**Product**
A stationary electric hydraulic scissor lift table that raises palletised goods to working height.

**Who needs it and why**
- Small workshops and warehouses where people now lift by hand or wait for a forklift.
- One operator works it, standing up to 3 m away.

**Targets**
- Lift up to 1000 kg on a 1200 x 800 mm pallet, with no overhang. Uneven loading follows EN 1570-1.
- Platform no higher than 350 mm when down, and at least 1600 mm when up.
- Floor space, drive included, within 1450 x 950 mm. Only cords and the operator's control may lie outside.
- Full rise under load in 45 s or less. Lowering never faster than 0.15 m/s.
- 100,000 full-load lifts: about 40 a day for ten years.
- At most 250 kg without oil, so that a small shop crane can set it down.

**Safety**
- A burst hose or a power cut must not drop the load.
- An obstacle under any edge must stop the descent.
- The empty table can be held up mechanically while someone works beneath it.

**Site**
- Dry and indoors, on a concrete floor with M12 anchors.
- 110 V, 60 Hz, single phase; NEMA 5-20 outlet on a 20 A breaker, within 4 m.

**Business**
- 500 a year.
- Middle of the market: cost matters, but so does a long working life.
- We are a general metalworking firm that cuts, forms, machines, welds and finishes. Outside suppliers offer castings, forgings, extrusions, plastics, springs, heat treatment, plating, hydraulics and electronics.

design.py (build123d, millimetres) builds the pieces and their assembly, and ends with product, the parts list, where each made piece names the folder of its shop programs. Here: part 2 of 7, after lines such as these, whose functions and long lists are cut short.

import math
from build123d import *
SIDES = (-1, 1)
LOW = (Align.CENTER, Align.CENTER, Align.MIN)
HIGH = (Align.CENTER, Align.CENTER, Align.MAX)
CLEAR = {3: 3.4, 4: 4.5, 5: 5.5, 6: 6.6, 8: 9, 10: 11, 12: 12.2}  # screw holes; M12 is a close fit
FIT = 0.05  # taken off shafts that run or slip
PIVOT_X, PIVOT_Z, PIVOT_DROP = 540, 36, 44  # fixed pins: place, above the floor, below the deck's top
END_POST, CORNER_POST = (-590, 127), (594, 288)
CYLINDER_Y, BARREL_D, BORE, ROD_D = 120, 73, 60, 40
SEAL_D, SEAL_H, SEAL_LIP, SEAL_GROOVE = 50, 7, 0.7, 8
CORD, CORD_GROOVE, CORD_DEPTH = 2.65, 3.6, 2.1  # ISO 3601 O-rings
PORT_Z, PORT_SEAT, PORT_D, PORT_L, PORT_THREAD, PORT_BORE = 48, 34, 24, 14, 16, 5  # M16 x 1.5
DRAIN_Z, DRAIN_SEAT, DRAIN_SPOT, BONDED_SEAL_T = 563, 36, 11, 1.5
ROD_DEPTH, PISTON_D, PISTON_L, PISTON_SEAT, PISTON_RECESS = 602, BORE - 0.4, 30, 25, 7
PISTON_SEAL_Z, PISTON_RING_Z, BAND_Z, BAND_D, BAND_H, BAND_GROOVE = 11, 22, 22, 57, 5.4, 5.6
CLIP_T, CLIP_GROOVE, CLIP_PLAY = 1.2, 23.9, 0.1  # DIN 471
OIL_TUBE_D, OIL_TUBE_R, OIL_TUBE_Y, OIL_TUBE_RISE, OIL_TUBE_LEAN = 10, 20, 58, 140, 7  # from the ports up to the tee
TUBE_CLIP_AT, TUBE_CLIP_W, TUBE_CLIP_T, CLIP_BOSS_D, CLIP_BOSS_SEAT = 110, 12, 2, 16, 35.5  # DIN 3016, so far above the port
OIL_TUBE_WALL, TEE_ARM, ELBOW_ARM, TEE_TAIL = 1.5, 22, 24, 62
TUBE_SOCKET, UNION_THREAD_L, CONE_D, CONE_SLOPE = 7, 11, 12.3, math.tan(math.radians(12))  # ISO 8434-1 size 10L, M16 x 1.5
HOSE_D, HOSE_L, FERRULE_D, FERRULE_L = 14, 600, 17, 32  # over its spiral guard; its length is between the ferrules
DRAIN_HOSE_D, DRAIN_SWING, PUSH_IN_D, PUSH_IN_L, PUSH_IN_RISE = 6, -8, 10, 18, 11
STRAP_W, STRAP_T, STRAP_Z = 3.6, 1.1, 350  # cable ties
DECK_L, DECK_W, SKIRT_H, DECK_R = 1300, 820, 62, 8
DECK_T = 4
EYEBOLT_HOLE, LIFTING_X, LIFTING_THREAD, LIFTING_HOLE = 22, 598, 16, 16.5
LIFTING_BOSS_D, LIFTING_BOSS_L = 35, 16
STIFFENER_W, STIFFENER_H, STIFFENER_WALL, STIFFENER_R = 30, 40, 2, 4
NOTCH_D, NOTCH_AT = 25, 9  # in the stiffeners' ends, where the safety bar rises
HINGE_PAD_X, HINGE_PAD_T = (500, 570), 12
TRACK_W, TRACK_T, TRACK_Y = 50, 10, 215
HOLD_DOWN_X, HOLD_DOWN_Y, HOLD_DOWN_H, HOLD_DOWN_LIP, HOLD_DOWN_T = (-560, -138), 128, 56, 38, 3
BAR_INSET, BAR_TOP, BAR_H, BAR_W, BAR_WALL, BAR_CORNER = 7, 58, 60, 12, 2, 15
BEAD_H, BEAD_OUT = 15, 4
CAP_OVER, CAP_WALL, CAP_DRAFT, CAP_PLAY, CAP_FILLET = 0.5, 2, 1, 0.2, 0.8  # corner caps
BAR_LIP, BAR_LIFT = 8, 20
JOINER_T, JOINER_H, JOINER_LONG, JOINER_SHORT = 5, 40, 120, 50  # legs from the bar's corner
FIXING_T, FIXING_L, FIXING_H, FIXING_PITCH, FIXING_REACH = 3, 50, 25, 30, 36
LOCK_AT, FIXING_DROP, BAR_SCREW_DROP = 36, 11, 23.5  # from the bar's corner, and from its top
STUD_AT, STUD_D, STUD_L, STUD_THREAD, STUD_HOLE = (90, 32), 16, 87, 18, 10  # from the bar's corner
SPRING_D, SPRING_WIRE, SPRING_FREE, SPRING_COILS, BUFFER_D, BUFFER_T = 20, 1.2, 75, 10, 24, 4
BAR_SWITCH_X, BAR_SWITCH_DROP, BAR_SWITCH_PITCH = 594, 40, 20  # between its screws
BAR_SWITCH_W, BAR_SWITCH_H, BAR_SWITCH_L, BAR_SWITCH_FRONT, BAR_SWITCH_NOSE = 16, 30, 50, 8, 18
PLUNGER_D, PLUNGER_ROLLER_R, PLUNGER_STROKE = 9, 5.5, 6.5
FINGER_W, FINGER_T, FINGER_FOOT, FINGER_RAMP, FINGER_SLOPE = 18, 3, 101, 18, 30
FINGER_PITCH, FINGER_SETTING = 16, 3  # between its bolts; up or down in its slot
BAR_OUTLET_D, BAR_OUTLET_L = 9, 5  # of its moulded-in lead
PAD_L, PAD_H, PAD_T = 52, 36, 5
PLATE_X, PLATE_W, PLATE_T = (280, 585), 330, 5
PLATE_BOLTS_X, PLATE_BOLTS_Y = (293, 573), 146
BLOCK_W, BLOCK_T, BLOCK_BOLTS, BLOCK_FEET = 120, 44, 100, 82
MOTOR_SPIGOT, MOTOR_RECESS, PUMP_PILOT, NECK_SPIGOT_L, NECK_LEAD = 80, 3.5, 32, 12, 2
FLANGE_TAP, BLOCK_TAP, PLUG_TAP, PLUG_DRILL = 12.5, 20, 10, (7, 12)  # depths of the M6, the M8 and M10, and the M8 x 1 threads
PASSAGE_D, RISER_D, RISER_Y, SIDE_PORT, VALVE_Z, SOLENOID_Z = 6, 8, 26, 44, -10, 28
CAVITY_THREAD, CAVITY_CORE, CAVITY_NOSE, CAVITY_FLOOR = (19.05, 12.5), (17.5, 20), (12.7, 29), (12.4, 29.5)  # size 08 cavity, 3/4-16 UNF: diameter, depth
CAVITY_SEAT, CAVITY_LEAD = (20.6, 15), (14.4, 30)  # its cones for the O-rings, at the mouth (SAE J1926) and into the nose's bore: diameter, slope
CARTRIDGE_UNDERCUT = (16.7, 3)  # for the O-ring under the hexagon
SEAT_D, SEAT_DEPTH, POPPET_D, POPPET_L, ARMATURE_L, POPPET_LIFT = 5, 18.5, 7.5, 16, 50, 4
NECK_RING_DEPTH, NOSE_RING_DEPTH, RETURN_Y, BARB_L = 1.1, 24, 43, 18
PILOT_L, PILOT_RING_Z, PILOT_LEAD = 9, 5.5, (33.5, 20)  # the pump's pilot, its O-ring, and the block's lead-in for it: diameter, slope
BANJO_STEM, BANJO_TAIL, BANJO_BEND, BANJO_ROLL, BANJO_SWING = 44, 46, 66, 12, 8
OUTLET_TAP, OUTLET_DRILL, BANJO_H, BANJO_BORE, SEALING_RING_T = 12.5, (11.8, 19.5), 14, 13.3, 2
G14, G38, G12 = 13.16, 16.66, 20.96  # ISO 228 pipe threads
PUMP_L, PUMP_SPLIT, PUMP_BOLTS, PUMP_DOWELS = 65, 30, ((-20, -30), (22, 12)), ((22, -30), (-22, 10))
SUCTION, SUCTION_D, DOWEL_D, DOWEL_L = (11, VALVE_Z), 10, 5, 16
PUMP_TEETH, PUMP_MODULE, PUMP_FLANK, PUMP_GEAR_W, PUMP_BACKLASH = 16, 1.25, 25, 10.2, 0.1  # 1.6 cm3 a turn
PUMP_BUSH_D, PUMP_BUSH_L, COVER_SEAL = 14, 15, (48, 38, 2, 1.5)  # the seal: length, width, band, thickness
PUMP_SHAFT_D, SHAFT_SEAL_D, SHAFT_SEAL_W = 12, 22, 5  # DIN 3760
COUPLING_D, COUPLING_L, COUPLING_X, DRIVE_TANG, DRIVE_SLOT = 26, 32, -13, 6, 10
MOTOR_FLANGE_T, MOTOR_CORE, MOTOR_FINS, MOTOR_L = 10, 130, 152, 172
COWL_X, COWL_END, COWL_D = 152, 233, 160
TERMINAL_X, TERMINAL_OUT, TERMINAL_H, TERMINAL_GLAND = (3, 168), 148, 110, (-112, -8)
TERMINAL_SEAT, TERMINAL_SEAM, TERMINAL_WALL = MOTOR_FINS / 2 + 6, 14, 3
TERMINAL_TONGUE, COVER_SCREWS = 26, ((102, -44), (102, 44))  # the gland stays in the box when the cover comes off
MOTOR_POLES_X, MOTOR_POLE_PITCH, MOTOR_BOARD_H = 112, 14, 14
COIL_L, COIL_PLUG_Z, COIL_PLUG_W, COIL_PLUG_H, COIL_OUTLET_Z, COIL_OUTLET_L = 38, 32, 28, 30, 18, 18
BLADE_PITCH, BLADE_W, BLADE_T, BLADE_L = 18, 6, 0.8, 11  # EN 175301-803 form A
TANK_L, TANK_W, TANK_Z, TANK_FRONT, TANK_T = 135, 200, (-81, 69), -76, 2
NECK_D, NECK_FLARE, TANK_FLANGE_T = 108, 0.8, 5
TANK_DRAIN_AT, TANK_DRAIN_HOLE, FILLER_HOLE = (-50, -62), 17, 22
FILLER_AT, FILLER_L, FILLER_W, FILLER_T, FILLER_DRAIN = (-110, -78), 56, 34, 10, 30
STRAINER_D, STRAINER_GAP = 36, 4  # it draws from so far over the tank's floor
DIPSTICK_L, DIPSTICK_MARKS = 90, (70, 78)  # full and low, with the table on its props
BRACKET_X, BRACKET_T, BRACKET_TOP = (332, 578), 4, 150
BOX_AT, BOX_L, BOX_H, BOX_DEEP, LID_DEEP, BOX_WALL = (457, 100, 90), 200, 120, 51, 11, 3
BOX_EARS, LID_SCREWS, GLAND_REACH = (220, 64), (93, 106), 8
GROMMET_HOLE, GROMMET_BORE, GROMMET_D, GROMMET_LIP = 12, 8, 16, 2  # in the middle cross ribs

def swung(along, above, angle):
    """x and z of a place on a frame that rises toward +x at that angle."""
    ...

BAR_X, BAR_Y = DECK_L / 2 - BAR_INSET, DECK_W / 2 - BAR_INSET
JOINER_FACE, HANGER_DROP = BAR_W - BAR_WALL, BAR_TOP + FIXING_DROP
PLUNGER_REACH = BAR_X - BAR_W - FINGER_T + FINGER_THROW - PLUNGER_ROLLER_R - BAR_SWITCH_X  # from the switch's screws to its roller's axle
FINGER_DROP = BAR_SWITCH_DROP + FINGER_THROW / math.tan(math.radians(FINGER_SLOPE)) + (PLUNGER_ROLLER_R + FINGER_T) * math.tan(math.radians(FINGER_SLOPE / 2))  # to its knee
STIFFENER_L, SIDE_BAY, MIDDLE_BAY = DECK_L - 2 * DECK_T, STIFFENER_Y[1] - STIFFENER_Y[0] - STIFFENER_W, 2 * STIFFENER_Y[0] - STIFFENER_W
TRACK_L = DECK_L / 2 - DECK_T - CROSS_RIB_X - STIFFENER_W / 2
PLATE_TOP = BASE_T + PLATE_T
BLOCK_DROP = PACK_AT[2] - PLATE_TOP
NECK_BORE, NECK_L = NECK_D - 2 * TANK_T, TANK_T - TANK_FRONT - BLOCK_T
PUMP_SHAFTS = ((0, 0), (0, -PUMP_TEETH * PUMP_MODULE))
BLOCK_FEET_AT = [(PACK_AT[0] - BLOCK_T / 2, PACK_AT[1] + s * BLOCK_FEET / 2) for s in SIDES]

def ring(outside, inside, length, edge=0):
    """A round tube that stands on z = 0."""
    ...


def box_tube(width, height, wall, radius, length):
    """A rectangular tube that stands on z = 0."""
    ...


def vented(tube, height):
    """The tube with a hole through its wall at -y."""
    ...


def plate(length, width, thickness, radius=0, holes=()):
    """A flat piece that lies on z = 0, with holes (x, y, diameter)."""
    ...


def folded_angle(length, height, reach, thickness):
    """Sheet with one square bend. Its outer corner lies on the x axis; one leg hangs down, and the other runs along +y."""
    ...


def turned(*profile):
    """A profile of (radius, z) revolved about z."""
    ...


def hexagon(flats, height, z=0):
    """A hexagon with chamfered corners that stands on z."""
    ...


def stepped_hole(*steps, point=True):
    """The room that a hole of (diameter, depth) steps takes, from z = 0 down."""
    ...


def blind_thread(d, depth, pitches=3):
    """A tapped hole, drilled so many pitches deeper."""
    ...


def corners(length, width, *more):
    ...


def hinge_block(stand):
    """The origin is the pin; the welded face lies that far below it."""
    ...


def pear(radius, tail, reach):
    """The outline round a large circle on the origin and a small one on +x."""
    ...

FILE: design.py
def make_piston():
    with BuildPart() as piston:
        r, seat, nose = PISTON_D / 2, PISTON_SEAT / 2, PISTON_SEAL_Z - 3
        add(turned((ROD_D / 2 + 0.5, 0), (r - 2.5, 0), (r - 2, 0.5), (r - 2, nose - 2), (r, nose), (r, PISTON_L - 0.5), (r - 0.5, PISTON_L), (seat + 0.8, PISTON_L),
                   (seat, PISTON_L - 0.8), (seat, PISTON_RECESS), (ROD_D / 2, PISTON_RECESS), (ROD_D / 2, 0.5)))
        for z, d, h in ((PISTON_SEAL_Z, SEAL_D, SEAL_GROOVE), (BAND_Z, BAND_D, BAND_GROOVE)):
            with Locations((0, 0, z)):
                add(ring(BARREL_D, d, h), mode=Mode.SUBTRACT)
        with Locations((0, 0, PISTON_RING_Z)):
            Cylinder(seat + CORD_DEPTH, CORD_GROOVE, mode=Mode.SUBTRACT)
    return piston.part


def make_oil_tube():
    """From a burst valve to the tee, long enough to give with the barrels' play. The origin lies midway between the ports."""
    start = (0, -OIL_TUBE_Y, ELBOW_ARM - TUBE_SOCKET)
    with BuildPart() as tube:
        with BuildLine():
            FilletPolyline(start, (0, -OIL_TUBE_Y, OIL_TUBE_RISE), (0, TUBE_SOCKET - TEE_ARM, OIL_TUBE_RISE), radius=OIL_TUBE_R)
        with BuildSketch(Plane(start)):
            Circle(OIL_TUBE_D / 2)
            Circle(OIL_TUBE_D / 2 - OIL_TUBE_WALL, mode=Mode.SUBTRACT)
        sweep()
    return tube.part


TUBE_CLIP_R, TUBE_CLIP_REACH = OIL_TUBE_D / 2 + TUBE_CLIP_T, TUBE_CLIP_AT * math.sin(math.radians(OIL_TUBE_LEAN))
CLIP_BOSS_L = CYLINDER_Y - CLIP_BOSS_SEAT - OIL_TUBE_Y - TUBE_CLIP_R


def make_clip_boss():
    return ring(CLIP_BOSS_D, 6, CLIP_BOSS_L)  # M6


def make_tube_clip():
    """Its tabs lie on z = 0, and the tube runs along y."""
    with BuildPart() as clip:
        with BuildSketch(Plane.XZ):
            with Locations((TUBE_CLIP_REACH, 0)):
                Rectangle(TUBE_CLIP_REACH + TUBE_CLIP_W / 2, TUBE_CLIP_T, align=(Align.MAX, Align.MIN))
            with Locations((TUBE_CLIP_REACH, TUBE_CLIP_R)):
                Circle(TUBE_CLIP_R)
                Circle(OIL_TUBE_D / 2, mode=Mode.SUBTRACT)
        extrude(amount=TUBE_CLIP_W / 2, both=True)
        Hole(CLEAR[6] / 2)
    return clip.part


ELBOW_UP = CYLINDER_Y - OIL_TUBE_Y - PORT_SEAT - PORT_L - BONDED_SEAL_T
ELBOW = Location((0, 0, ELBOW_UP), (-90, 0, 0))


def union_end():
    """A fitting's threaded end, with the cone for the cutting ring; its mouth lies on z = 0."""
    socket, cone, r = OIL_TUBE_D / 2 + 0.1, CONE_D / 2, PORT_THREAD / 2
    return turned((PASSAGE_D / 2, -UNION_THREAD_L), (r, -UNION_THREAD_L), (r, -1), (r - 1, 0), (cone, 0), (socket, (socket - cone) / CONE_SLOPE),
                  (socket, -TUBE_SOCKET), (PASSAGE_D / 2, -TUBE_SOCKET))


def make_cutting_ring():
    """Lies in the fitting's cone, whose mouth is z = 0."""
    bore = OIL_TUBE_D / 2
    return turned((bore, -4), *[(CONE_D / 2 + z * CONE_SLOPE, z) for z in (-4, 1)], (7, 1), (7, 4), (5.5, 5.5), (bore, 5.5))


def make_union_nut():
    """Drives the cutting ring into the cone, whose mouth is z = 0."""
    bore, r = OIL_TUBE_D / 2 + 0.2, PORT_THREAD / 2
    with BuildPart() as nut:
        add(hexagon(19, 15.5, -7.5))
        add(turned((0, -7.5), (r, -7.5), (r, 3), (bore, 3 + r - bore), (bore, 8), (0, 8)), mode=Mode.SUBTRACT)
    return nut.part


def make_burst_valve():
    """Screws in along -z; its cutting ring outlet points to +y."""
    with BuildPart() as valve:
        Cylinder(PORT_THREAD / 2, 12, align=HIGH)
        add(hexagon(22, 3))
        Box(18, 18, ELBOW_UP + 9, align=LOW)
        with Locations(ELBOW):
            Cylinder(6.5, ELBOW_ARM - UNION_THREAD_L, align=LOW)
            with Locations((0, 0, ELBOW_ARM)):
                add(union_end())
            Cylinder(PASSAGE_D / 2, ELBOW_ARM, align=LOW, mode=Mode.SUBTRACT)
        with Locations((0, 0, ELBOW_UP + 4)):
            Cylinder(3.5, ELBOW_UP + 16, align=HIGH, mode=Mode.SUBTRACT)
    return valve.part


def make_tee():
    """Two cutting ring ends along y; the hose's crimped end stands on the branch."""
    with BuildPart() as tee:
        Box(16, 18, 18)
        Cylinder(6, TEE_TAIL, align=LOW)
        add(hexagon(17, 14, 14))
        with Locations((0, 0, TEE_TAIL)):
            Cylinder(FERRULE_D / 2, FERRULE_L, align=HIGH)
        with Locations(Rot(90, 0, 0), Rot(-90, 0, 0)):
            Cylinder(6.5, TEE_ARM - UNION_THREAD_L, align=LOW)
            with Locations((0, 0, TEE_ARM)):
                add(union_end())
        Cylinder(3.5, 2 * TEE_ARM, rotation=(90, 0, 0), mode=Mode.SUBTRACT)
        Cylinder(PASSAGE_D / 2, TEE_TAIL, align=LOW, mode=Mode.SUBTRACT)
    return tee.part


def drain_elbow(*swings):
    """Screws in along -z. Its outlets lie one above the other, each swung so far from +y."""
    top = len(swings) * PUSH_IN_RISE
    with BuildPart() as elbow:
        Cylinder(5 / 2, 4, align=HIGH)
        add(hexagon(8, 4))
        Cylinder(3.5, top, align=LOW)
        with Locations(*[Location((0, 0, k * PUSH_IN_RISE), swing) * Location((0, PUSH_IN_L, 0), (-90, 0, 0)) for k, swing in enumerate(swings, 1)]):
            Cylinder(PUSH_IN_D / 2, PUSH_IN_L + PUSH_IN_D / 2, align=HIGH)
            Hole(2, PUSH_IN_L + 2)
        Cylinder(1.2, 2 * top, mode=Mode.SUBTRACT)
    return elbow.part


def cable_tie(large_d, small_d):
    """Drawn round a large round on the origin and a small one that lies against it at +x."""
    with BuildPart() as tie:
        with BuildSketch():
            for more, mode in ((STRAP_T, Mode.ADD), (0, Mode.SUBTRACT)):
                add(pear(large_d / 2 + more, small_d / 2 + more, (large_d + small_d) / 2), mode=mode)
        extrude(amount=STRAP_W / 2, both=True)
        with Locations((0, (large_d + STRAP_T) / 2)):
            Box(6.5, 4.5, 6, align=(Align.CENTER, Align.MIN, Align.CENTER))  # ratchet head
    return tie.part


def make_grease_nipple():
    with BuildPart() as nipple:
        add(turned((0, -5.5), (3, -5.5), (3, 3), (2.45, 4.4), (2.45, 5.8), (3.25, 6.8), (3.25, 7.9), (1.6, 10.5), (0, 10.5)))
        add(hexagon(7, 3))
    return nipple.part


def make_piston_circlip():
    with BuildPart() as clip:
        with BuildSketch():
            Circle(CLIP_GROOVE / 2 + 3)
            with Locations((CLIP_GROOVE / 2 + 1, 0)):
                RectangleRounded(6, 11, 2)
            Circle(CLIP_GROOVE / 2, mode=Mode.SUBTRACT)
            Rectangle(ROD_D, 1.5, align=(Align.MIN, Align.CENTER), mode=Mode.SUBTRACT)
        extrude(amount=CLIP_T)
    return clip.part


# ---------------------------------------------------------------- platform and safety bar


def make_deck():
    """One sheet with both long skirts folded down; the origin is the middle of its top."""
    with BuildPart() as deck:
        for inset, mode in ((0, Mode.ADD), (DECK_T, Mode.SUBTRACT)):
            with BuildSketch(Plane.YZ) as section:
                with Locations((0, -inset)):
                    Rectangle(DECK_W - 2 * inset, SKIRT_H, align=(Align.CENTER, Align.MAX))
                fillet(section.vertices().group_by(Axis.Y)[-1], DECK_R + DECK_T - inset)
            extrude(amount=DECK_L / 2, both=True, mode=mode)
        with Locations(*[(x, s * y) for x, y in (END_POST, CORNER_POST) for s in SIDES]):
            Hole(EYEBOLT_HOLE / 2)
        with GridLocations(2 * LIFTING_X, 0, 2, 1):
            Hole(LIFTING_HOLE / 2)
    return deck.part


def make_end_skirt():
    with BuildPart() as skirt:
        with BuildSketch(Plane.YZ) as outline:
            Rectangle(DECK_W - 2 * DECK_T, SKIRT_H - DECK_T, align=(Align.CENTER, Align.MAX))
            fillet(outline.vertices().group_by(Axis.Y)[-1], DECK_R)
        extrude(amount=DECK_T / 2, both=True)
    return skirt.part


def stiffener(length):
    return vented(box_tube(STIFFENER_W, STIFFENER_H, STIFFENER_WALL, STIFFENER_R, length), STIFFENER_H)


def notched_stiffener(length, ends):
    """Its lower side, at -y, has a half-round notch at those of its ends that lie over the safety bar."""
    with BuildPart() as tube:
        add(box_tube(STIFFENER_W, STIFFENER_H, STIFFENER_WALL, STIFFENER_R, length))
        with Locations(Plane.YZ), Locations(*[(-STIFFENER_H / 2, abs(z - NOTCH_AT)) for z in ends]):
            Hole(NOTCH_D / 2)
    return tube.part


def make_deck_stiffener():
    return notched_stiffener(STIFFENER_L, (0, STIFFENER_L))


def make_track_stiffener():
    return notched_stiffener(TRACK_L, (0,))


def make_side_cross_rib():
    return stiffener(SIDE_BAY)


def make_middle_cross_rib():
    """The lead of the far end's bar switch passes through it; the holes also vent it."""
    with BuildPart() as rib:
        add(box_tube(STIFFENER_W, STIFFENER_H, STIFFENER_WALL, STIFFENER_R, MIDDLE_BAY))
        with Locations(Plane.YZ), Locations((0, MIDDLE_BAY / 2)):
            Hole(GROMMET_HOLE / 2)
    return rib.part


def make_deck_track():
    return plate(TRACK_L, TRACK_W, TRACK_T)


def make_hold_down_rail():
    """Its lip runs under the long nut of an upper roller's bolt, so that a load beyond the hinges can't tip the deck."""
    return folded_angle(HOLD_DOWN_X[1] - HOLD_DOWN_X[0], HOLD_DOWN_H, HOLD_DOWN_LIP, HOLD_DOWN_T)


def make_hinge_pad():
    """Lies under the sheet, and takes a hinge block's load to the stiffeners on both sides of it."""
    return plate(HINGE_PAD_X[1] - HINGE_PAD_X[0], SIDE_BAY, HINGE_PAD_T)


def make_deck_hinge_block():
    return hinge_block(PIVOT_DROP - DECK_T - HINGE_PAD_T)


def make_lifting_boss():
    return ring(LIFTING_BOSS_D, LIFTING_THREAD, LIFTING_BOSS_L)  # M16


def make_hanger_stud():
    """Hangs from z = 0; its shoulder is the safety bar's upper stop."""
    with BuildPart() as stud:
        Cylinder(8 / 2, STUD_L, align=HIGH)  # M8
        chamfer(stud.edges().sort_by(Axis.Z)[0], 0.8)
        Cylinder(STUD_D / 2, HANGER_DROP - BAR_LIFT - DECK_T, align=HIGH)
    return stud.part


def safety_rail(length):
    """Extruded C with a hollow bead. The origin is the top of the outer face; the slot opens to +y."""
    with BuildPart() as rail:
        with BuildSketch(Plane.YZ):
            Rectangle(BAR_W, BAR_H - BEAD_H + BAR_WALL, align=(Align.MIN, Align.MAX))
            with Locations(((BAR_W - BEAD_OUT) / 2, BEAD_H / 2 - BAR_H)):
                RectangleRounded(BAR_W + BEAD_OUT, BEAD_H, 1.5)
                Rectangle(BAR_W + BEAD_OUT - 2 * BAR_WALL, BEAD_H - 2 * BAR_WALL, mode=Mode.SUBTRACT)
            slot = BAR_H - BEAD_H - BAR_WALL
            with Locations((BAR_WALL, -BAR_SCREW_DROP)):
                Rectangle(BAR_W - 2 * BAR_WALL, slot, align=(Align.MIN, Align.CENTER), mode=Mode.SUBTRACT)
                Rectangle(BAR_W, slot - 2 * BAR_LIP, align=(Align.MIN, Align.CENTER), mode=Mode.SUBTRACT)
        extrude(amount=length / 2, both=True)
    return rail.part


def make_long_safety_rail():
    return safety_rail(2 * (BAR_X - BAR_CORNER))


def make_end_safety_rail():
    return safety_rail(2 * (BAR_Y - BAR_CORNER))


JOINER_HOLES = (LOCK_AT, *[STUD_AT[0] + s * FIXING_PITCH / 2 for s in SIDES])


def make_joining_plate():
    """Angle that slides into two rails. The origin is the bar's corner at screw height; the long leg runs along +x."""
    inner, outer = JOINER_FACE, JOINER_FACE - JOINER_T
    with BuildPart() as angle:
        with BuildSketch() as section:
            Polygon((outer, outer), (JOINER_LONG, outer), (JOINER_LONG, inner), (inner, inner), (inner, JOINER_SHORT), (outer, JOINER_SHORT), align=None)
            fillet(section.vertices().sort_by_distance((inner, inner))[0], JOINER_T)
            fillet(section.vertices().sort_by_distance((0, 0))[0], 2 * JOINER_T)
        extrude(amount=JOINER_H / 2, both=True)
        with Locations(*[Location((x, 0, 0), (90, 0, 0)) for x in JOINER_HOLES], Location((0, LOCK_AT, 0), (0, -90, 0))):
            Hole(5 / 2, BAR_W)  # M5
    return angle.part


def make_fixing_plate():
    """Angle that lies on a joining plate, in the rail's slot, and hangs the bar on a stud. The origin is its outer corner; the top leg runs along +y."""
    with BuildPart() as angle:
        add(folded_angle(FIXING_L, FIXING_H, FIXING_REACH, FIXING_T))
        with Locations((0, STUD_AT[1] - JOINER_FACE)):
            Hole(STUD_HOLE / 2)
        with Locations(Plane.XZ), Locations((0, FIXING_DROP - BAR_SCREW_DROP)), GridLocations(FIXING_PITCH, 0, 2, 1):
            Hole(CLEAR[5] / 2)
    return angle.part


def make_buffer_plate():
    return ring(BUFFER_D, CLEAR[8], BUFFER_T)


PLUG_W, PLUG_H = BAR_W + BEAD_OUT - 2 * BAR_WALL - CAP_PLAY, BEAD_H - 2 * BAR_WALL - CAP_PLAY
PLUGS_AT = [Location((BAR_CORNER, (BAR_W - BEAD_OUT) / 2, -PLUG_H / 2), 0), Location(((BAR_W - BEAD_OUT) / 2, BAR_CORNER, -PLUG_H / 2), 90)]

def corner_cap_outline(inset=0):
    size = BAR_CORNER + BEAD_OUT + 2 * CAP_OVER
    with BuildSketch() as outline:
        with Locations((BAR_CORNER - inset, BAR_CORNER - inset)):
            Rectangle(size - 2 * inset, size - 2 * inset, align=Align.MAX)
        fillet(outline.vertices().sort_by_distance((-size, -size))[0], size / 2 - inset)
    return outline.sketch


def corner_cap_body():
    """Before it is cored out. The mould parts under the plugs."""
    parting, half = Plane.XY.offset(-PLUG_H / 2), BEAD_H / 2 + CAP_OVER
    with BuildPart() as body:
        for way, height in ((1, half + PLUG_H / 2), (-1, half - PLUG_H / 2)):
            extrude(parting * corner_cap_outline(), height, dir=(0, 0, way), taper=CAP_DRAFT)
        for spot in PLUGS_AT:
            with BuildSketch(Plane(spot)), Locations((-1, 0)):
                Rectangle(BEAD_H + 1, PLUG_W, align=(Align.MIN, Align.CENTER))
            extrude(amount=PLUG_H, taper=CAP_DRAFT)
    return body.part


def cap_core(outline, height):
    """The room that a core leaves above its outline, drafted and rounded."""
    with BuildPart() as core:
        extrude(outline, height, taper=CAP_DRAFT)
        fillet(core.edges() - core.edges().group_by(Axis.Z)[0], CAP_FILLET)
    return core.part


def make_corner_cap():
    """Plugs the beads of two rails, and is cored from below. The origin is the bar's corner at the bead's middle."""
    half = BEAD_H / 2 + CAP_OVER
    pocket = Pos(CAP_WALL / 4, 0) * Rectangle(BEAD_H - CAP_WALL * 5 / 4, PLUG_W - 2 * CAP_WALL, align=(Align.MIN, Align.CENTER))
    with BuildPart() as cap:
        add(corner_cap_body())
        with Locations((0, 0, -half)):
            add(cap_core(corner_cap_outline(CAP_WALL), 2 * half - CAP_WALL), mode=Mode.SUBTRACT)
        with Locations(*PLUGS_AT):
            add(cap_core(pocket, PLUG_H - CAP_WALL), mode=Mode.SUBTRACT)
    return cap.part


def make_bar_spring():
    return ring(SPRING_D, SPRING_D - 2 * SPRING_WIRE, HANGER_DROP - DECK_T)


def make_switch_pad():
    return plate(PAD_H, PAD_L, PAD_T, 2, [(s * BAR_SWITCH_PITCH / 2, 0, 4) for s in SIDES])  # M4


def make_switch_finger():
    """Stands on an end rail. As the bar lifts, its ramp forces a switch's plunger in, and its leg keeps it there. The origin lies inside the knee."""
    ramp, knee = swung(0, FINGER_RAMP, FINGER_SLOPE), (FINGER_T, FINGER_T * math.tan(math.radians(FINGER_SLOPE / 2)))
    with BuildPart() as finger:
        with BuildSketch(Plane.YZ) as section:
            Polygon((0, 0), (0, FINGER_DROP - FINGER_FOOT), (FINGER_T, FINGER_DROP - FINGER_FOOT), knee, swung(FINGER_T, FINGER_RAMP, FINGER_SLOPE), ramp, align=None)
            fillet(section.vertices().sort_by_distance((0, 0))[0], FINGER_T)
            fillet(section.vertices().sort_by_distance(knee)[0], 2 * FINGER_T)
        extrude(amount=FINGER_W / 2, both=True)
        with BuildSketch(Plane.XZ), Locations((0, FINGER_DROP - BAR_TOP - BAR_SCREW_DROP)):
            SlotCenterToCenter(FINGER_PITCH + 2 * FINGER_SETTING, CLEAR[5], 90)
        extrude(amount=-FINGER_T, mode=Mode.SUBTRACT)
    return finger.part


def make_finger_nut():
    """Slides into an end rail, behind its lips."""
    return plate(FINGER_W, JOINER_H, JOINER_T, 2, [(0, s * FINGER_PITCH / 2, 5) for s in SIDES])  # M5


BAR_OUTLET = Pos(0, 0, BAR_SWITCH_L - BAR_SWITCH_FRONT + BAR_OUTLET_L)


def make_bar_switch():
    """The origin lies between its two screws; the plunger points to -z, and the lead leaves toward +z."""
    with BuildPart() as case:
        with Locations((0, 0, -BAR_SWITCH_FRONT)):
            add(plate(BAR_SWITCH_W, BAR_SWITCH_H, BAR_SWITCH_L, 1))
        Cylinder(PLUNGER_D / 2 + 2.5, BAR_SWITCH_NOSE, align=HIGH)
        Cylinder(PLUNGER_D / 2 + 0.1, BAR_SWITCH_NOSE, align=HIGH, mode=Mode.SUBTRACT)
        with Locations(BAR_OUTLET):
            Cylinder(BAR_OUTLET_D / 2, BAR_OUTLET_L, align=HIGH)
        with Locations(Plane.YZ), GridLocations(BAR_SWITCH_PITCH, 0, 2, 1):
            Hole(4.3 / 2)
    return case.part


def make_bar_switch_plunger():
    """Drawn as one with its roller"""
    with BuildPart() as plunger:
        with Locations((0, 0, -PLUNGER_REACH)):
            Cylinder(PLUNGER_D / 2, PLUNGER_REACH - PLUNGER_STROKE, align=LOW)
            Cylinder(PLUNGER_ROLLER_R, 4, rotation=(0, 90, 0))
    return plunger.part


# ---------------------------------------------------------------- power pack

# Mouths in the valve block, z pointing out of it
RELIEF_PORT = Location((-BLOCK_T / 2, -BLOCK_W / 2, VALVE_Z), (90, 0, 0))
CHECK_PORT = Pos(-BLOCK_T / 2, -RISER_Y, BLOCK_W / 2)
LOWERING_PORT = Location((-BLOCK_T / 2, BLOCK_W / 2, SOLENOID_Z), (-90, 0, 0))
FLOW_PORT = Location((-BLOCK_T / 2, BLOCK_W / 2, VALVE_Z), (-90, 0, 0))
OUTLET_PORT = Pos(-BLOCK_T / 2, SIDE_PORT, BLOCK_W / 2)
GALLERY_PORT = Location((-BLOCK_T / 2, -BLOCK_W / 2, SIDE_PORT), (90, 0, 0))
RETURN_PORT = Location((-BLOCK_T / 2, RISER_Y, -BLOCK_DROP), (180, 0, 0))
CAVITIES = (RELIEF_PORT, CHECK_PORT, LOWERING_PORT, FLOW_PORT)
PUMP_FACE, NECK_SPIGOT_D = -BLOCK_T - NECK_SPIGOT_L, NECK_BORE - 0.3
PUMP_PORT, *TANK_PORTS = (Location((PUMP_FACE, y, VALVE_Z), (0, -90, 0)) for y in (-RISER_Y, -RETURN_Y, RETURN_Y))  # back from the relief and the flow valve
PORT_DEPTH, NOSE_DEPTH, RISER_DEPTH = NECK_SPIGOT_L + BLOCK_T / 2, BLOCK_W / 2 - RISER_Y - 1, BLOCK_W / 2 - VALVE_Z + 4
DROP_DEPTH, GALLERY_DEPTH, RETURN_DEPTH = BLOCK_W / 2 - SOLENOID_Z, BLOCK_W / 2 + SIDE_PORT, BLOCK_DROP + SOLENOID_Z + 4
FLANGE_PITCHES = 1.5  # drilled past the M6 threads, to keep clear of the passages


def make_pack_plate():
    middle = sum(PLATE_X) / 2
    bolts = [(x - middle, s * PLATE_BOLTS_Y, CLEAR[8]) for x in PLATE_BOLTS_X for s in SIDES]
    return plate(PLATE_X[1] - PLATE_X[0], PLATE_W, PLATE_T, 3, bolts + [(x - middle, y, CLEAR[10]) for x, y in BLOCK_FEET_AT])


def make_box_bracket():
    x, z = BOX_AT[0] - sum(BRACKET_X) / 2, BOX_AT[2] - (BRACKET_TOP + PLATE_TOP) / 2
    return plate(BRACKET_X[1] - BRACKET_X[0], BRACKET_TOP - PLATE_TOP, BRACKET_T, 0, [(x + a, z + b, 4 if a < 0 else CLEAR[4]) for a, b in corners(*BOX_EARS)])  # M4


def cone_depth(cone, bore):
    """cone: (diameter, slope) at the mouth of a bore."""
    return (cone[0] - bore) / 2 / math.tan(math.radians(cone[1]))


def cavity():
    """The room that a size 08 cavity takes, from z = 0 down."""
    with BuildPart() as room:
        add(stepped_hole(CAVITY_THREAD, CAVITY_CORE, CAVITY_NOSE, CAVITY_FLOOR, point=False))
        for cone, bore, depth in ((CAVITY_SEAT, CAVITY_THREAD[0], 0), (CAVITY_LEAD, CAVITY_NOSE[0], CAVITY_CORE[1])):
            with Locations((0, 0, -depth)):
                Cone(bore / 2, cone[0] / 2, cone_depth(cone, bore), align=HIGH)
    return room.part


def make_valve_block():
    """Carries the motor at +x, pump and tank at -x, and all four valves."""
    with BuildPart() as block:
        with Locations((0, 0, BLOCK_W / 2)):
            Box(BLOCK_T, BLOCK_W, BLOCK_W / 2 + BLOCK_DROP, align=(Align.MAX, Align.CENTER, Align.MAX))
        with Locations(Plane.YZ.offset(PUMP_FACE)):
            r = NECK_SPIGOT_D / 2
            add(turned((0, 0), (r - NECK_LEAD * math.tan(math.radians(30)), 0), (r, NECK_LEAD), (r, NECK_SPIGOT_L), (0, NECK_SPIGOT_L)))
            with Locations((0, 0, (NECK_SPIGOT_L - CORD_GROOVE) / 2)):
                add(ring(NECK_D, NECK_BORE - 2 * CORD_DEPTH, CORD_GROOVE), mode=Mode.SUBTRACT)
            Hole(PUMP_PILOT / 2)
            Cone(PILOT_LEAD[0] / 2, PUMP_PILOT / 2, cone_depth(PILOT_LEAD, PUMP_PILOT), align=LOW, mode=Mode.SUBTRACT)
        with Locations(Plane.YZ):
            Hole(MOTOR_SPIGOT / 2, MOTOR_RECESS)
        for room, mouths in (
            (blind_thread(8, BLOCK_TAP), [Location((PUMP_FACE, y, z), (0, -90, 0)) for y, z in PUMP_BOLTS]),
            (blind_thread(6, FLANGE_TAP, FLANGE_PITCHES), [Location((x, y, z), (0, turn, 0)) for x, turn in ((0, 90), (-BLOCK_T, -90)) for y, z in corners(BLOCK_BOLTS, BLOCK_BOLTS)]),
            (blind_thread(10, BLOCK_TAP), [Location((-BLOCK_T / 2, s * BLOCK_FEET / 2, -BLOCK_DROP), (180, 0, 0)) for s in SIDES]),
            (cavity(), CAVITIES),
            (stepped_hole((PORT_BORE, PORT_DEPTH)), [PUMP_PORT]),
            (stepped_hole((8, PLUG_TAP), PLUG_DRILL, (PORT_BORE, PORT_DEPTH)), TANK_PORTS),  # M8 x 1
            (stepped_hole((PORT_BORE, NOSE_DEPTH)), (RELIEF_PORT, LOWERING_PORT, FLOW_PORT)),
            (stepped_hole((RISER_D, RISER_DEPTH)), [CHECK_PORT]),
            (stepped_hole((G14, OUTLET_TAP), OUTLET_DRILL, (PORT_BORE, DROP_DEPTH)), [OUTLET_PORT]),
            (stepped_hole((8, PLUG_TAP), PLUG_DRILL, (PASSAGE_D, GALLERY_DEPTH)), [GALLERY_PORT]),  # M8 x 1, plugged
            (stepped_hole((8, PLUG_TAP), PLUG_DRILL, (PASSAGE_D, RETURN_DEPTH)), [RETURN_PORT]),
        ):
            with Locations(*mouths):
                add(room, mode=Mode.SUBTRACT)
    return block.part


def cartridge():
    """The part that all size 08 valves share. The hexagon stands on z = 0; oil passes the seat between the nose and the side holes."""
    nose, neck, thread, (seal, start) = CAVITY_NOSE[0] / 2 - 0.03, 5, CAVITY_THREAD[0] / 2, CARTRIDGE_UNDERCUT
    with BuildPart() as valve:
        add(turned((0, -SEAT_DEPTH), (SEAT_D / 2, -SEAT_DEPTH), (SEAT_D / 2, -28), (nose - 0.5, -28), (nose, -27.5), (nose, -20), (neck, -20), (neck, -10.5),
                   (thread, -10.5), (thread, -start), (seal / 2, -start), (seal / 2, 0), (0, 0)))
        add(hexagon(22.2, 8))
        with Locations((0, 0, -NOSE_RING_DEPTH - 1.2)):
            add(ring(2 * thread, 9.9, 2.4), mode=Mode.SUBTRACT)
        with Locations((0, 0, -SEAT_DEPTH)):
            Cylinder(POPPET_D / 2, POPPET_L + POPPET_LIFT, align=LOW, mode=Mode.SUBTRACT)
        with Locations(Plane.XZ, Plane.YZ), Locations((0, 2.5 - SEAT_DEPTH)):
            Hole(4.5 / 2)
    return valve.part


def poppet(length):
    """Its cone lies on the cartridge's seat."""
    r, seat = (POPPET_D - FIT) / 2, SEAT_D / 2
    return turned(*[(x, z - SEAT_DEPTH) for x, z in ((0, -0.5), (seat - 0.5, -0.5), (r, r - seat), (r, length), (0, length))])


def adjustable_cartridge(height):
    with BuildPart() as valve:
        add(cartridge())
        with Locations((0, 0, height)):
            Cylinder(6.5, height - 8, align=HIGH)
        add(hexagon(17, 6, height - 12))  # lock nut
        with BuildSketch(Plane.XY.offset(height)):
            RegularPolygon(2.5, 6, major_radius=False)
        extrude(amount=-4, mode=Mode.SUBTRACT)
    return valve.part


def make_lowering_valve():
    with BuildPart() as valve:
        add(cartridge())
        Cylinder(6.5, 58, align=LOW)
        add(hexagon(10, 8, 58))  # screw for lowering by hand
        with Locations((0, 0, -SEAT_DEPTH)):
            Cylinder(POPPET_D / 2, ARMATURE_L + POPPET_LIFT, align=LOW, mode=Mode.SUBTRACT)
    return valve.part


COIL_SOCKET = Plane.XZ.offset(COIL_L / 2).location * Pos(0, COIL_PLUG_Z)


def coil_blades():
    """EN 175301-803 form A: both ends of the winding, and the earth blade at +y. They stand on z = 0."""
    with BuildPart() as blades:
        with PolarLocations(BLADE_PITCH / 2, 3, angular_range=270):
            Box(BLADE_T, BLADE_W, BLADE_L, align=LOW)
    return blades.part


def make_valve_coil():
    """Sits on the lowering valve's stem; its socket points to -y."""
    with BuildPart() as coil:
        with BuildSketch(Plane.XY.offset(8)):
            RectangleRounded(36, COIL_L, 8)
        extrude(amount=42)
        with Locations((0, 0, 50)):
            Cylinder(10, 9, align=LOW)
        Hole(6.5)
        with Locations(COIL_SOCKET):
            add(coil_blades())
            Hole(3 / 2, 6)  # M3
    return coil.part


def make_coil_plug():
    """EN 175301-803 form A, with screw terminals inside. Its face lies on z = 0, and its gland points to +y."""
    with BuildPart() as plug:
        add(plate(COIL_PLUG_W, COIL_PLUG_W, COIL_PLUG_H, 4, [(0, 0, CLEAR[3])]))
        add(coil_blades(), mode=Mode.SUBTRACT)
        with Locations(Location((0, COIL_PLUG_W / 2, COIL_OUTLET_Z), (-90, 0, 0))):
            Cylinder(8, COIL_OUTLET_L, align=LOW)
            add(hexagon(19, 8, 7))
    return plug.part


BANJO_KNEE = Pos(0, -BANJO_STEM, BANJO_H / 2) * Rot(0, BANJO_ROLL, 0) * Rot(90, -BANJO_BEND, 0)
BANJO_MOUTH = BANJO_KNEE * Pos(0, 0, BANJO_TAIL)


def make_outlet_banjo():
    """G1/4 banjo eye on the pressure hose; its stem leaves along -y and is bent toward -x."""
    with BuildLine() as stem:
        FilletPolyline((0, 0, BANJO_H / 2), BANJO_KNEE.position, BANJO_MOUTH.position, radius=16)
    with BuildPart() as banjo:
        add(turned((0, 0), (10.5, 0), (12, 2.5), (12, BANJO_H - 2.5), (10.5, BANJO_H), (0, BANJO_H)))
        with Locations(BANJO_MOUTH):
            Cylinder(FERRULE_D / 2, FERRULE_L, align=HIGH)
        for d, mode in ((9, Mode.ADD), (PASSAGE_D, Mode.SUBTRACT)):
            with BuildSketch(Plane.XZ), Locations((0, BANJO_H / 2)):
                Circle(d / 2)
            sweep(path=stem.wire(), mode=mode)
        with Locations((0, 0, BANJO_H / 2)):
            Cylinder(8, 7, mode=Mode.SUBTRACT)
        Hole(BANJO_BORE / 2)
    return banjo.part


def make_banjo_bolt():
    """Hollow bolt; its head bears on z = 0."""
    length = BANJO_H + 2 * SEALING_RING_T + 10
    with BuildPart() as bolt:
        add(shank(G14, length))
        add(hexagon(19, 7))
        with Locations(Location((0, 0, -length), (180, 0, 0))):
            add(stepped_hole((7, length - 5)), mode=Mode.SUBTRACT)
        with Locations(Plane.XZ), Locations((0, -SEALING_RING_T - BANJO_H / 2)):
            Hole(2.5)
    return bolt.part


def make_tank_plug():
    with BuildPart() as plug:
        add(shank(PORT_THREAD, 12))
        Cylinder(21 / 2, 3, align=LOW)
        with BuildSketch(Plane.XY.offset(3)):
            RegularPolygon(4, 6, major_radius=False)
        extrude(amount=-7.5, mode=Mode.SUBTRACT)
    return plug.part


def make_return_barb():
    """Screws in along -z."""
    barbs = [(r, z) for z in range(6, BARB_L, 4) for r in (3, 3.5)]
    with BuildPart() as barb:
        add(turned((0, -8), (8 / 2, -8), (8 / 2, 0), (3, 0), *barbs, (3, BARB_L), (0, BARB_L)))
        add(hexagon(10, 4))
        Hole(4.5 / 2)
    return barb.part


def make_motor_housing():
    with BuildPart() as motor:
        with BuildSketch(Plane.YZ):
            RectangleRounded(BLOCK_W, BLOCK_W, 10)
            with GridLocations(BLOCK_BOLTS, BLOCK_BOLTS, 2, 2):
                Circle(CLEAR[6] / 2, mode=Mode.SUBTRACT)
        extrude(amount=MOTOR_FLANGE_T)
        with BuildSketch():
            core, shield = MOTOR_CORE / 2, MOTOR_FLANGE_T
            Polygon((-3, 0), (MOTOR_L, 0), (MOTOR_L, core), (36, core), (30, core - 2), (shield, core - 8), (shield, MOTOR_SPIGOT / 2), (-3, MOTOR_SPIGOT / 2), align=None)
        revolve(axis=Axis.X)
        with BuildSketch(Plane.YZ.offset(36)), PolarLocations(MOTOR_FINS / 2, 32):
            Rectangle(13, 2.5, align=(Align.MAX, Align.CENTER))
        extrude(amount=COWL_X - 38)
        with Locations(Plane.YZ.offset(52), Plane.YZ.offset(112)), PolarLocations(MOTOR_FINS / 2 + 5, 4, 45):
            Box(20, 20, 16, align=(Align.MAX, Align.CENTER, Align.CENTER))  # pads for feet
            Cylinder(6 / 2, 20, rotation=(0, 90, 0), mode=Mode.SUBTRACT)
        with Locations(Plane.YZ.offset((COWL_X + MOTOR_L) / 2)), PolarLocations(COWL_D / 2 - 1.2, 4, 45):
            Box(16, 8, 14, align=(Align.MAX, Align.CENTER, Align.CENTER))  # lugs for the cowl
        with Locations((84, 0, MOTOR_FINS / 2 + 1)):
            Box(76, 44, 17, align=HIGH)  # pad for the rating plate
        with Locations((84, 1 - MOTOR_FINS / 2 - 7, 0)):
            Box(76, 24, 56, align=(Align.CENTER, Align.MIN, Align.CENTER))  # seat of the terminal box
        with Locations(Plane.YZ):
            Hole(8.6)
    return motor.part


def make_motor_cowl():
    r = COWL_D / 2
    with BuildPart() as cowl:
        with BuildSketch():
            outside = [(COWL_X, r), (COWL_X + 22, r), (COWL_X + 25, r - 3), (COWL_END - 22, r - 3), (COWL_END, r - 20)]
            Polygon(*outside, (COWL_END, 0), (COWL_END - 1, 0), (COWL_END - 1, r - 20.5), *[(x, y - 1.1) for x, y in outside[-2::-1]], align=None)
        revolve(axis=Axis.X)
        with BuildSketch(Plane.YZ.offset(COWL_END)):
            with Locations(*[p for p in GridLocations(10, 10, 11, 11).local_locations if p.position.length < 52]):
                Rectangle(7, 7)
        extrude(amount=-2, mode=Mode.SUBTRACT)
        with Locations(Plane.YZ.offset((COWL_X + MOTOR_L) / 2)), PolarLocations(r - 0.2, 4, 45):
            add(pan_screw(4, 0.8), rotation=(0, 90, 0))
    return cowl.part


def terminal_shell(mode):
    """The terminal box's walls: INTERSECT keeps what lies under the seam, with a tongue round the gland, and SUBTRACT the cover."""
    length, middle, wall = TERMINAL_X[1] - TERMINAL_X[0], sum(TERMINAL_X) / 2, TERMINAL_WALL
    with BuildPart() as shell:
        with BuildSketch(Plane.XZ.offset(TERMINAL_SEAT)), Locations((middle, 0)):
            RectangleRounded(length, TERMINAL_H, 6)
        extrude(amount=TERMINAL_OUT - TERMINAL_SEAT)
        fillet(shell.edges().group_by(Axis.Y)[0], 3)
        with BuildSketch(Plane.XZ.offset(TERMINAL_SEAT + wall)), Locations((middle, 0)):
            RectangleRounded(length - 2 * wall, TERMINAL_H - 2 * wall, 3)
        extrude(amount=TERMINAL_OUT - TERMINAL_SEAT - 2 * wall, mode=Mode.SUBTRACT)
        with BuildSketch(Plane.XZ.offset(TERMINAL_SEAT + TERMINAL_SEAM)), Locations((middle, 0)):
            Rectangle(length + 2, TERMINAL_H + 2)
            RectangleRounded(length - 2, TERMINAL_H - 2, 5, mode=Mode.SUBTRACT)
        extrude(amount=1, mode=Mode.SUBTRACT)
        with BuildPart(mode=mode):
            with Locations((middle, 0)):
                Box(length + 2, 2 * (TERMINAL_SEAT + TERMINAL_SEAM), TERMINAL_H + 2)
            with BuildSketch(Plane.YZ.offset(TERMINAL_X[1])), Locations((0, TERMINAL_GLAND[1])):
                SlotCenterToCenter(-2 * TERMINAL_GLAND[0], TERMINAL_TONGUE)
            extrude(amount=wall + 1, both=True)
    return shell.part


def make_motor_terminal_box():
    """Holds the terminals and both capacitors, which come wired to the windings and the thermal protector."""
    with BuildPart() as box:
        add(terminal_shell(Mode.INTERSECT))
        with Locations(Plane.YZ.offset(TERMINAL_X[1])), Locations(TERMINAL_GLAND):
            Hole(16 / 2, TERMINAL_WALL)
        with Locations(Plane.YZ.offset(TERMINAL_X[0] + 4)), Locations((26 - TERMINAL_OUT, 0)), GridLocations(0, 52, 1, 2):
            Cylinder(21, 90, align=LOW)  # start and run capacitor
        with Locations(Plane.XZ.offset(TERMINAL_SEAT)):
            with Locations((52, 0)):
                Box(30, 52, 30, align=LOW)  # their saddle
            with Locations((MOTOR_POLES_X, -MOTOR_POLE_PITCH / 2)):
                Box(20, 2 * MOTOR_POLE_PITCH, MOTOR_BOARD_H, align=LOW)  # insulating terminal board
            with Locations((MOTOR_POLES_X, MOTOR_POLE_PITCH)):
                Cylinder(5, MOTOR_BOARD_H, align=LOW)  # bare earth boss
            with Locations((MOTOR_POLES_X, 0, MOTOR_BOARD_H)), GridLocations(0, MOTOR_POLE_PITCH, 1, 3):
                Hole(4 / 2, 8)  # M4
        with Locations(Plane.XZ.offset(TERMINAL_OUT - TERMINAL_WALL)), Locations(*COVER_SCREWS):
            Cylinder(4.5, TERMINAL_OUT - TERMINAL_WALL - TERMINAL_SEAT, align=HIGH)
            Hole(4 / 2, 10)  # M4
    return box.part


def make_motor_terminal_cover():
    with BuildPart() as cover:
        add(terminal_shell(Mode.SUBTRACT))
        with Locations(Plane.XZ.offset(TERMINAL_OUT)), Locations(*COVER_SCREWS):
            Hole(CLEAR[4] / 2, TERMINAL_WALL)
    return cover.part


def make_motor_shaft():
    """With its tang and fan."""
    with BuildPart() as shaft:
        with Locations(Plane.YZ.offset(COUPLING_X + 0.5)):
            Cylinder(8.5, MOTOR_L + 30, align=LOW)
            Box(15, DRIVE_TANG - 0.1, DRIVE_SLOT, align=HIGH)
        with Locations(Plane.YZ.offset(MOTOR_L + 12)):
            Cylinder(62, 3, align=LOW)
            with PolarLocations(38, 9):
                Box(44, 2, 26, align=LOW)
    return shaft.part


def make_coupling():
    """Crossed slots take the motor's and the pump's tang."""
    with BuildPart() as coupling:
        Cylinder(COUPLING_D / 2, COUPLING_L, align=HIGH)
        chamfer(coupling.edges().filter_by(GeomType.CIRCLE), 0.5)
        Box(COUPLING_D, DRIVE_TANG, DRIVE_SLOT, align=HIGH, mode=Mode.SUBTRACT)
        with Locations((0, 0, -COUPLING_L)):
            Box(DRIVE_TANG, COUPLING_D, DRIVE_SLOT, align=LOW, mode=Mode.SUBTRACT)
    return coupling.part


def pump_block(top, bottom):
    """A length of the pump's body, with the bores that run both ways from the joint of housing and cover."""
    with BuildPart() as block:
        with BuildSketch(Plane.XY.offset(bottom)):
            with Locations((0, VALVE_Z)):
                RectangleRounded(70, 66, 18)
            with Locations(*PUMP_BOLTS):
                Circle(CLEAR[8] / 2, mode=Mode.SUBTRACT)
        extrude(amount=top - bottom)
        with Locations((0, 0, -PUMP_SPLIT)), Locations(*PUMP_DOWELS):
            Cylinder(DOWEL_D / 2, DOWEL_L, mode=Mode.SUBTRACT)
        with Locations((0, 0, PUMP_GEAR_W / 2 - PUMP_SPLIT)), Locations(*PUMP_SHAFTS):
            Cylinder(PUMP_BUSH_D / 2, PUMP_GEAR_W + 2 * PUMP_BUSH_L + 1, mode=Mode.SUBTRACT)
    return block.part


def make_pump_housing():
    """Its face, with the outlet, lies on z = 0. The gears carry the oil round their pocket from +x to -x."""
    knee, window = Vector(-RISER_Y, VALVE_Z, -8), Vector(-SUCTION[0], VALVE_Z, PUMP_GEAR_W / 2 - PUMP_SPLIT)
    with BuildPart() as pump:
        add(pump_block(0, -PUMP_SPLIT))
        Cylinder((PUMP_PILOT - FIT) / 2, PILOT_L, align=LOW)
        with Locations((0, 0, PILOT_RING_Z - CORD_GROOVE / 2)):
            add(ring(PUMP_PILOT, PUMP_PILOT - 2 * CORD_DEPTH, CORD_GROOVE), mode=Mode.SUBTRACT)
        with Locations((0, 0, PILOT_L)):
            CounterBoreHole(PUMP_SHAFT_D / 2 + 0.2, SHAFT_SEAL_D / 2, SHAFT_SEAL_W, PUMP_SPLIT)
        with BuildSketch(Plane.XY.offset(-PUMP_SPLIT)):
            with Locations(*PUMP_SHAFTS):
                Circle(PUMP_MODULE * (PUMP_TEETH / 2 + 1) + FIT)
            SlotCenterPoint((0, VALVE_Z), SUCTION, SUCTION_D)
        extrude(amount=PUMP_GEAR_W, mode=Mode.SUBTRACT)
        with Locations((knee.X, knee.Y)):
            CounterBoreHole(PASSAGE_D / 2, 9.5 / 2, 1.4, PASSAGE_D / 2 - knee.Z)
        with Locations(Plane(knee, z_dir=window - knee)):
            Cylinder(PORT_BORE / 2, (window - knee).length, align=LOW, mode=Mode.SUBTRACT)
    return pump.part


def make_pump_cover_seal():
    length, width, band, thickness = COVER_SEAL
    with BuildPart() as seal:
        with BuildSketch(Plane.XY.offset(-PUMP_SPLIT)), Locations((0, VALVE_Z)):
            SlotOverall(length, width, 90)
            SlotOverall(length - 2 * band, width - 2 * band, 90, mode=Mode.SUBTRACT)
        extrude(amount=-thickness)
    return seal.part


def make_pump_cover():
    """Closes the gears' pocket; the pump sucks through it."""
    with BuildPart() as cover:
        add(pump_block(-PUMP_SPLIT, -PUMP_L))
        add(make_pump_cover_seal(), mode=Mode.SUBTRACT)
        with Locations(Location((*SUCTION, -PUMP_L), (180, 0, 0))):
            CounterBoreHole(SUCTION_D / 2, G38 / 2, 12.5)
    return cover.part


def make_pump_dowel():
    with BuildPart() as pin:
        Cylinder(DOWEL_D / 2, DOWEL_L, align=LOW)
        chamfer(pin.edges().filter_by(GeomType.CIRCLE), 0.5)
    return pin.part


def pump_gear(turn):
    """An involute gear in one with its two journals; a tooth points that far round from +x."""
    pitch = PUMP_MODULE * PUMP_TEETH / 2
    base, tip, root = pitch * math.cos(math.radians(PUMP_FLANK)), pitch + PUMP_MODULE, pitch - 1.2 * PUMP_MODULE

    def involute(r):
        return math.tan(math.acos(base / r)) - math.acos(base / r)

    half = (math.pi * PUMP_MODULE - PUMP_BACKLASH) / 4 / pitch + involute(pitch)
    flank = [swung(r, 0, math.degrees(half - involute(r))) for r in (base + (tip - base) * (k / 5) ** 2 for k in range(6))]
    with BuildSketch() as tooth:
        with BuildLine():
            Line((0, 0), flank[0])
            Spline(*flank)
            mirror(about=Plane.XZ)
            ThreePointArc(flank[-1], (tip, 0), (flank[-1][0], -flank[-1][1]))
        make_face()
    with BuildPart() as gear:
        middle = Plane.XY.offset(PUMP_GEAR_W / 2 - PUMP_SPLIT)
        with BuildSketch(middle):
            Circle(root)
            with PolarLocations(0, PUMP_TEETH, turn):
                add(tooth.sketch)
        extrude(amount=(PUMP_GEAR_W - FIT) / 2, both=True)
        with Locations(middle):
            Cylinder(PUMP_SHAFT_D / 2, PUMP_GEAR_W + 2 * PUMP_BUSH_L)
    return gear.part


def make_pump_idler():
    return pump_gear(90)


def make_pump_shaft():
    shoulder = COUPLING_X - COUPLING_L - PUMP_FACE - 0.5
    with BuildPart() as shaft:
        add(pump_gear(180 / PUMP_TEETH - 90))
        with Locations((0, 0, shoulder)):
            Cylinder(PUMP_SHAFT_D / 2, shoulder + PUMP_SPLIT, align=HIGH)
            Box(DRIVE_TANG - 0.1, 10, DRIVE_SLOT, align=LOW)
    return shaft.part


def make_shaft_seal():
    """Its lip points down, into the pump."""
    outside, lip, w = SHAFT_SEAL_D / 2, PUMP_SHAFT_D / 2, SHAFT_SEAL_W
    return turned((outside, 0), (outside, w), (lip + 0.3, w), (lip + 0.6, 3), (lip, 1.2), (lip + 0.8, 0.3), (lip + 2, 0.3), (lip + 2, w - 1.4), (outside - 1.2, w - 1.4), (outside - 1.2, 0))


def make_suction_strainer():
    """Screws into the pump along +z. The bell hangs toward -y; it is closed on top and has its mesh underneath, so that it draws no air at a low level."""
    bell, drop = STRAINER_D / 2, SUCTION[1] - TANK_Z[0] - TANK_T - STRAINER_GAP
    with BuildPart() as strainer:
        Cylinder(G38 / 2, 11, align=LOW)
        Cylinder(9, 77, align=HIGH)
        with Locations(Location((0, 0, -68), (90, 0, 0))):
            add(turned((0, 0), (8, 0), (8, drop - 11), (bell, drop - 6), (bell, drop), (0, drop)))
            add(turned((0, 0), (5, 0), (5, drop - 10), (bell - 2, drop - 4.5), (bell - 2, drop), (0, drop)), mode=Mode.SUBTRACT)
        Hole(5.5, 74)
    return strainer.part


def tank_channel(width, depth, clipped):
    """A U of sheet: its back lies on x = 0, its legs reach along +x and stand width apart in y."""
    reach = TANK_L - TANK_T * clipped
    with BuildPart() as channel:
        for inset, mode in ((0, Mode.ADD), (TANK_T, Mode.SUBTRACT)):
            with BuildSketch() as section:
                with Locations((inset, 0)):
                    Rectangle(reach, width - 2 * inset, align=(Align.MIN, Align.CENTER))
                fillet(section.vertices().group_by(Axis.X)[0], 2 * TANK_T - inset)
            extrude(amount=depth / 2, both=True, mode=mode)
        fillet(channel.edges().filter_by(Axis.Y).group_by(Axis.X)[-1], TANK_T if clipped else 2 * TANK_T)
    return channel.part


def make_tank_front():
    """Front and both sides; the origin is the neck's centre."""
    with BuildPart() as front:
        with Locations(Location((0, 0, sum(TANK_Z) / 2), (0, 0, 180))):
            add(tank_channel(TANK_W, TANK_Z[1] - TANK_Z[0], False))
        with Locations(Plane.YZ):
            Hole(NECK_D / 2, TANK_T)
    return front.part

def make_tank_back():
    """Top, back and bottom; the origin is the neck's centre."""
    with BuildPart() as back:
        with Locations(Location((-TANK_L, 0, sum(TANK_Z) / 2), (90, 0, 0))):
            add(tank_channel(TANK_Z[1] - TANK_Z[0], TANK_W - 2 * TANK_T, True))
        with Locations((FILLER_AT[0] - TANK_FRONT, FILLER_AT[1], TANK_Z[1])):
            Hole(FILLER_HOLE / 2, TANK_T)
            with Locations((0, FILLER_DRAIN)):
                Hole(PASSAGE_D / 2, TANK_T)
        with Locations(Plane.YZ.offset(-TANK_L)), Locations(TANK_DRAIN_AT):
            Hole(TANK_DRAIN_HOLE / 2, TANK_T)
    return back.part


def make_tank_neck():
    """Its mouth, on z = 0, is bevelled to pass over the O-ring."""
    outside, inside = NECK_D / 2, NECK_BORE / 2
    return turned((inside + NECK_FLARE, 0), (outside, 0), (outside, NECK_L), (inside, NECK_L), (inside, NECK_LEAD))


def make_tank_flange():
    return plate(BLOCK_W, BLOCK_W, TANK_FLANGE_T, 10, [(0, 0, NECK_D), *corners(BLOCK_BOLTS, BLOCK_BOLTS, CLEAR[6])])


def make_filler_pad():
    x = (FILLER_W - FILLER_L) / 2
    return plate(FILLER_L, FILLER_W, FILLER_T, 5, [(x, 0, G12), (x + FILLER_DRAIN, 0, 5)])  # G1/2, M5


def make_breather_cap():
    """With its dipstick and two air holes."""
    with BuildPart() as cap:
        add(turned((6, -9), (G12 / 2, -9), (G12 / 2, 0), (16, 0), (16, 11), (13, 14), (0, 14), (0, -DIPSTICK_L), (2, -DIPSTICK_L), (2, 8), (6, 8)))
        with Locations(Plane.XZ), Locations((0, 5)):
            Hole(1)
        with Locations(*[(0, 0, -depth) for depth in DIPSTICK_MARKS]):
            add(ring(5, 3, 1), mode=Mode.SUBTRACT)
    return cap.part


# ---------------------------------------------------------------- electrics

LID_SCREWS_AT = [(a * LID_SCREWS[0], b * LID_SCREWS[1] / 2) for a in (-1, 0, 1) for b in SIDES]
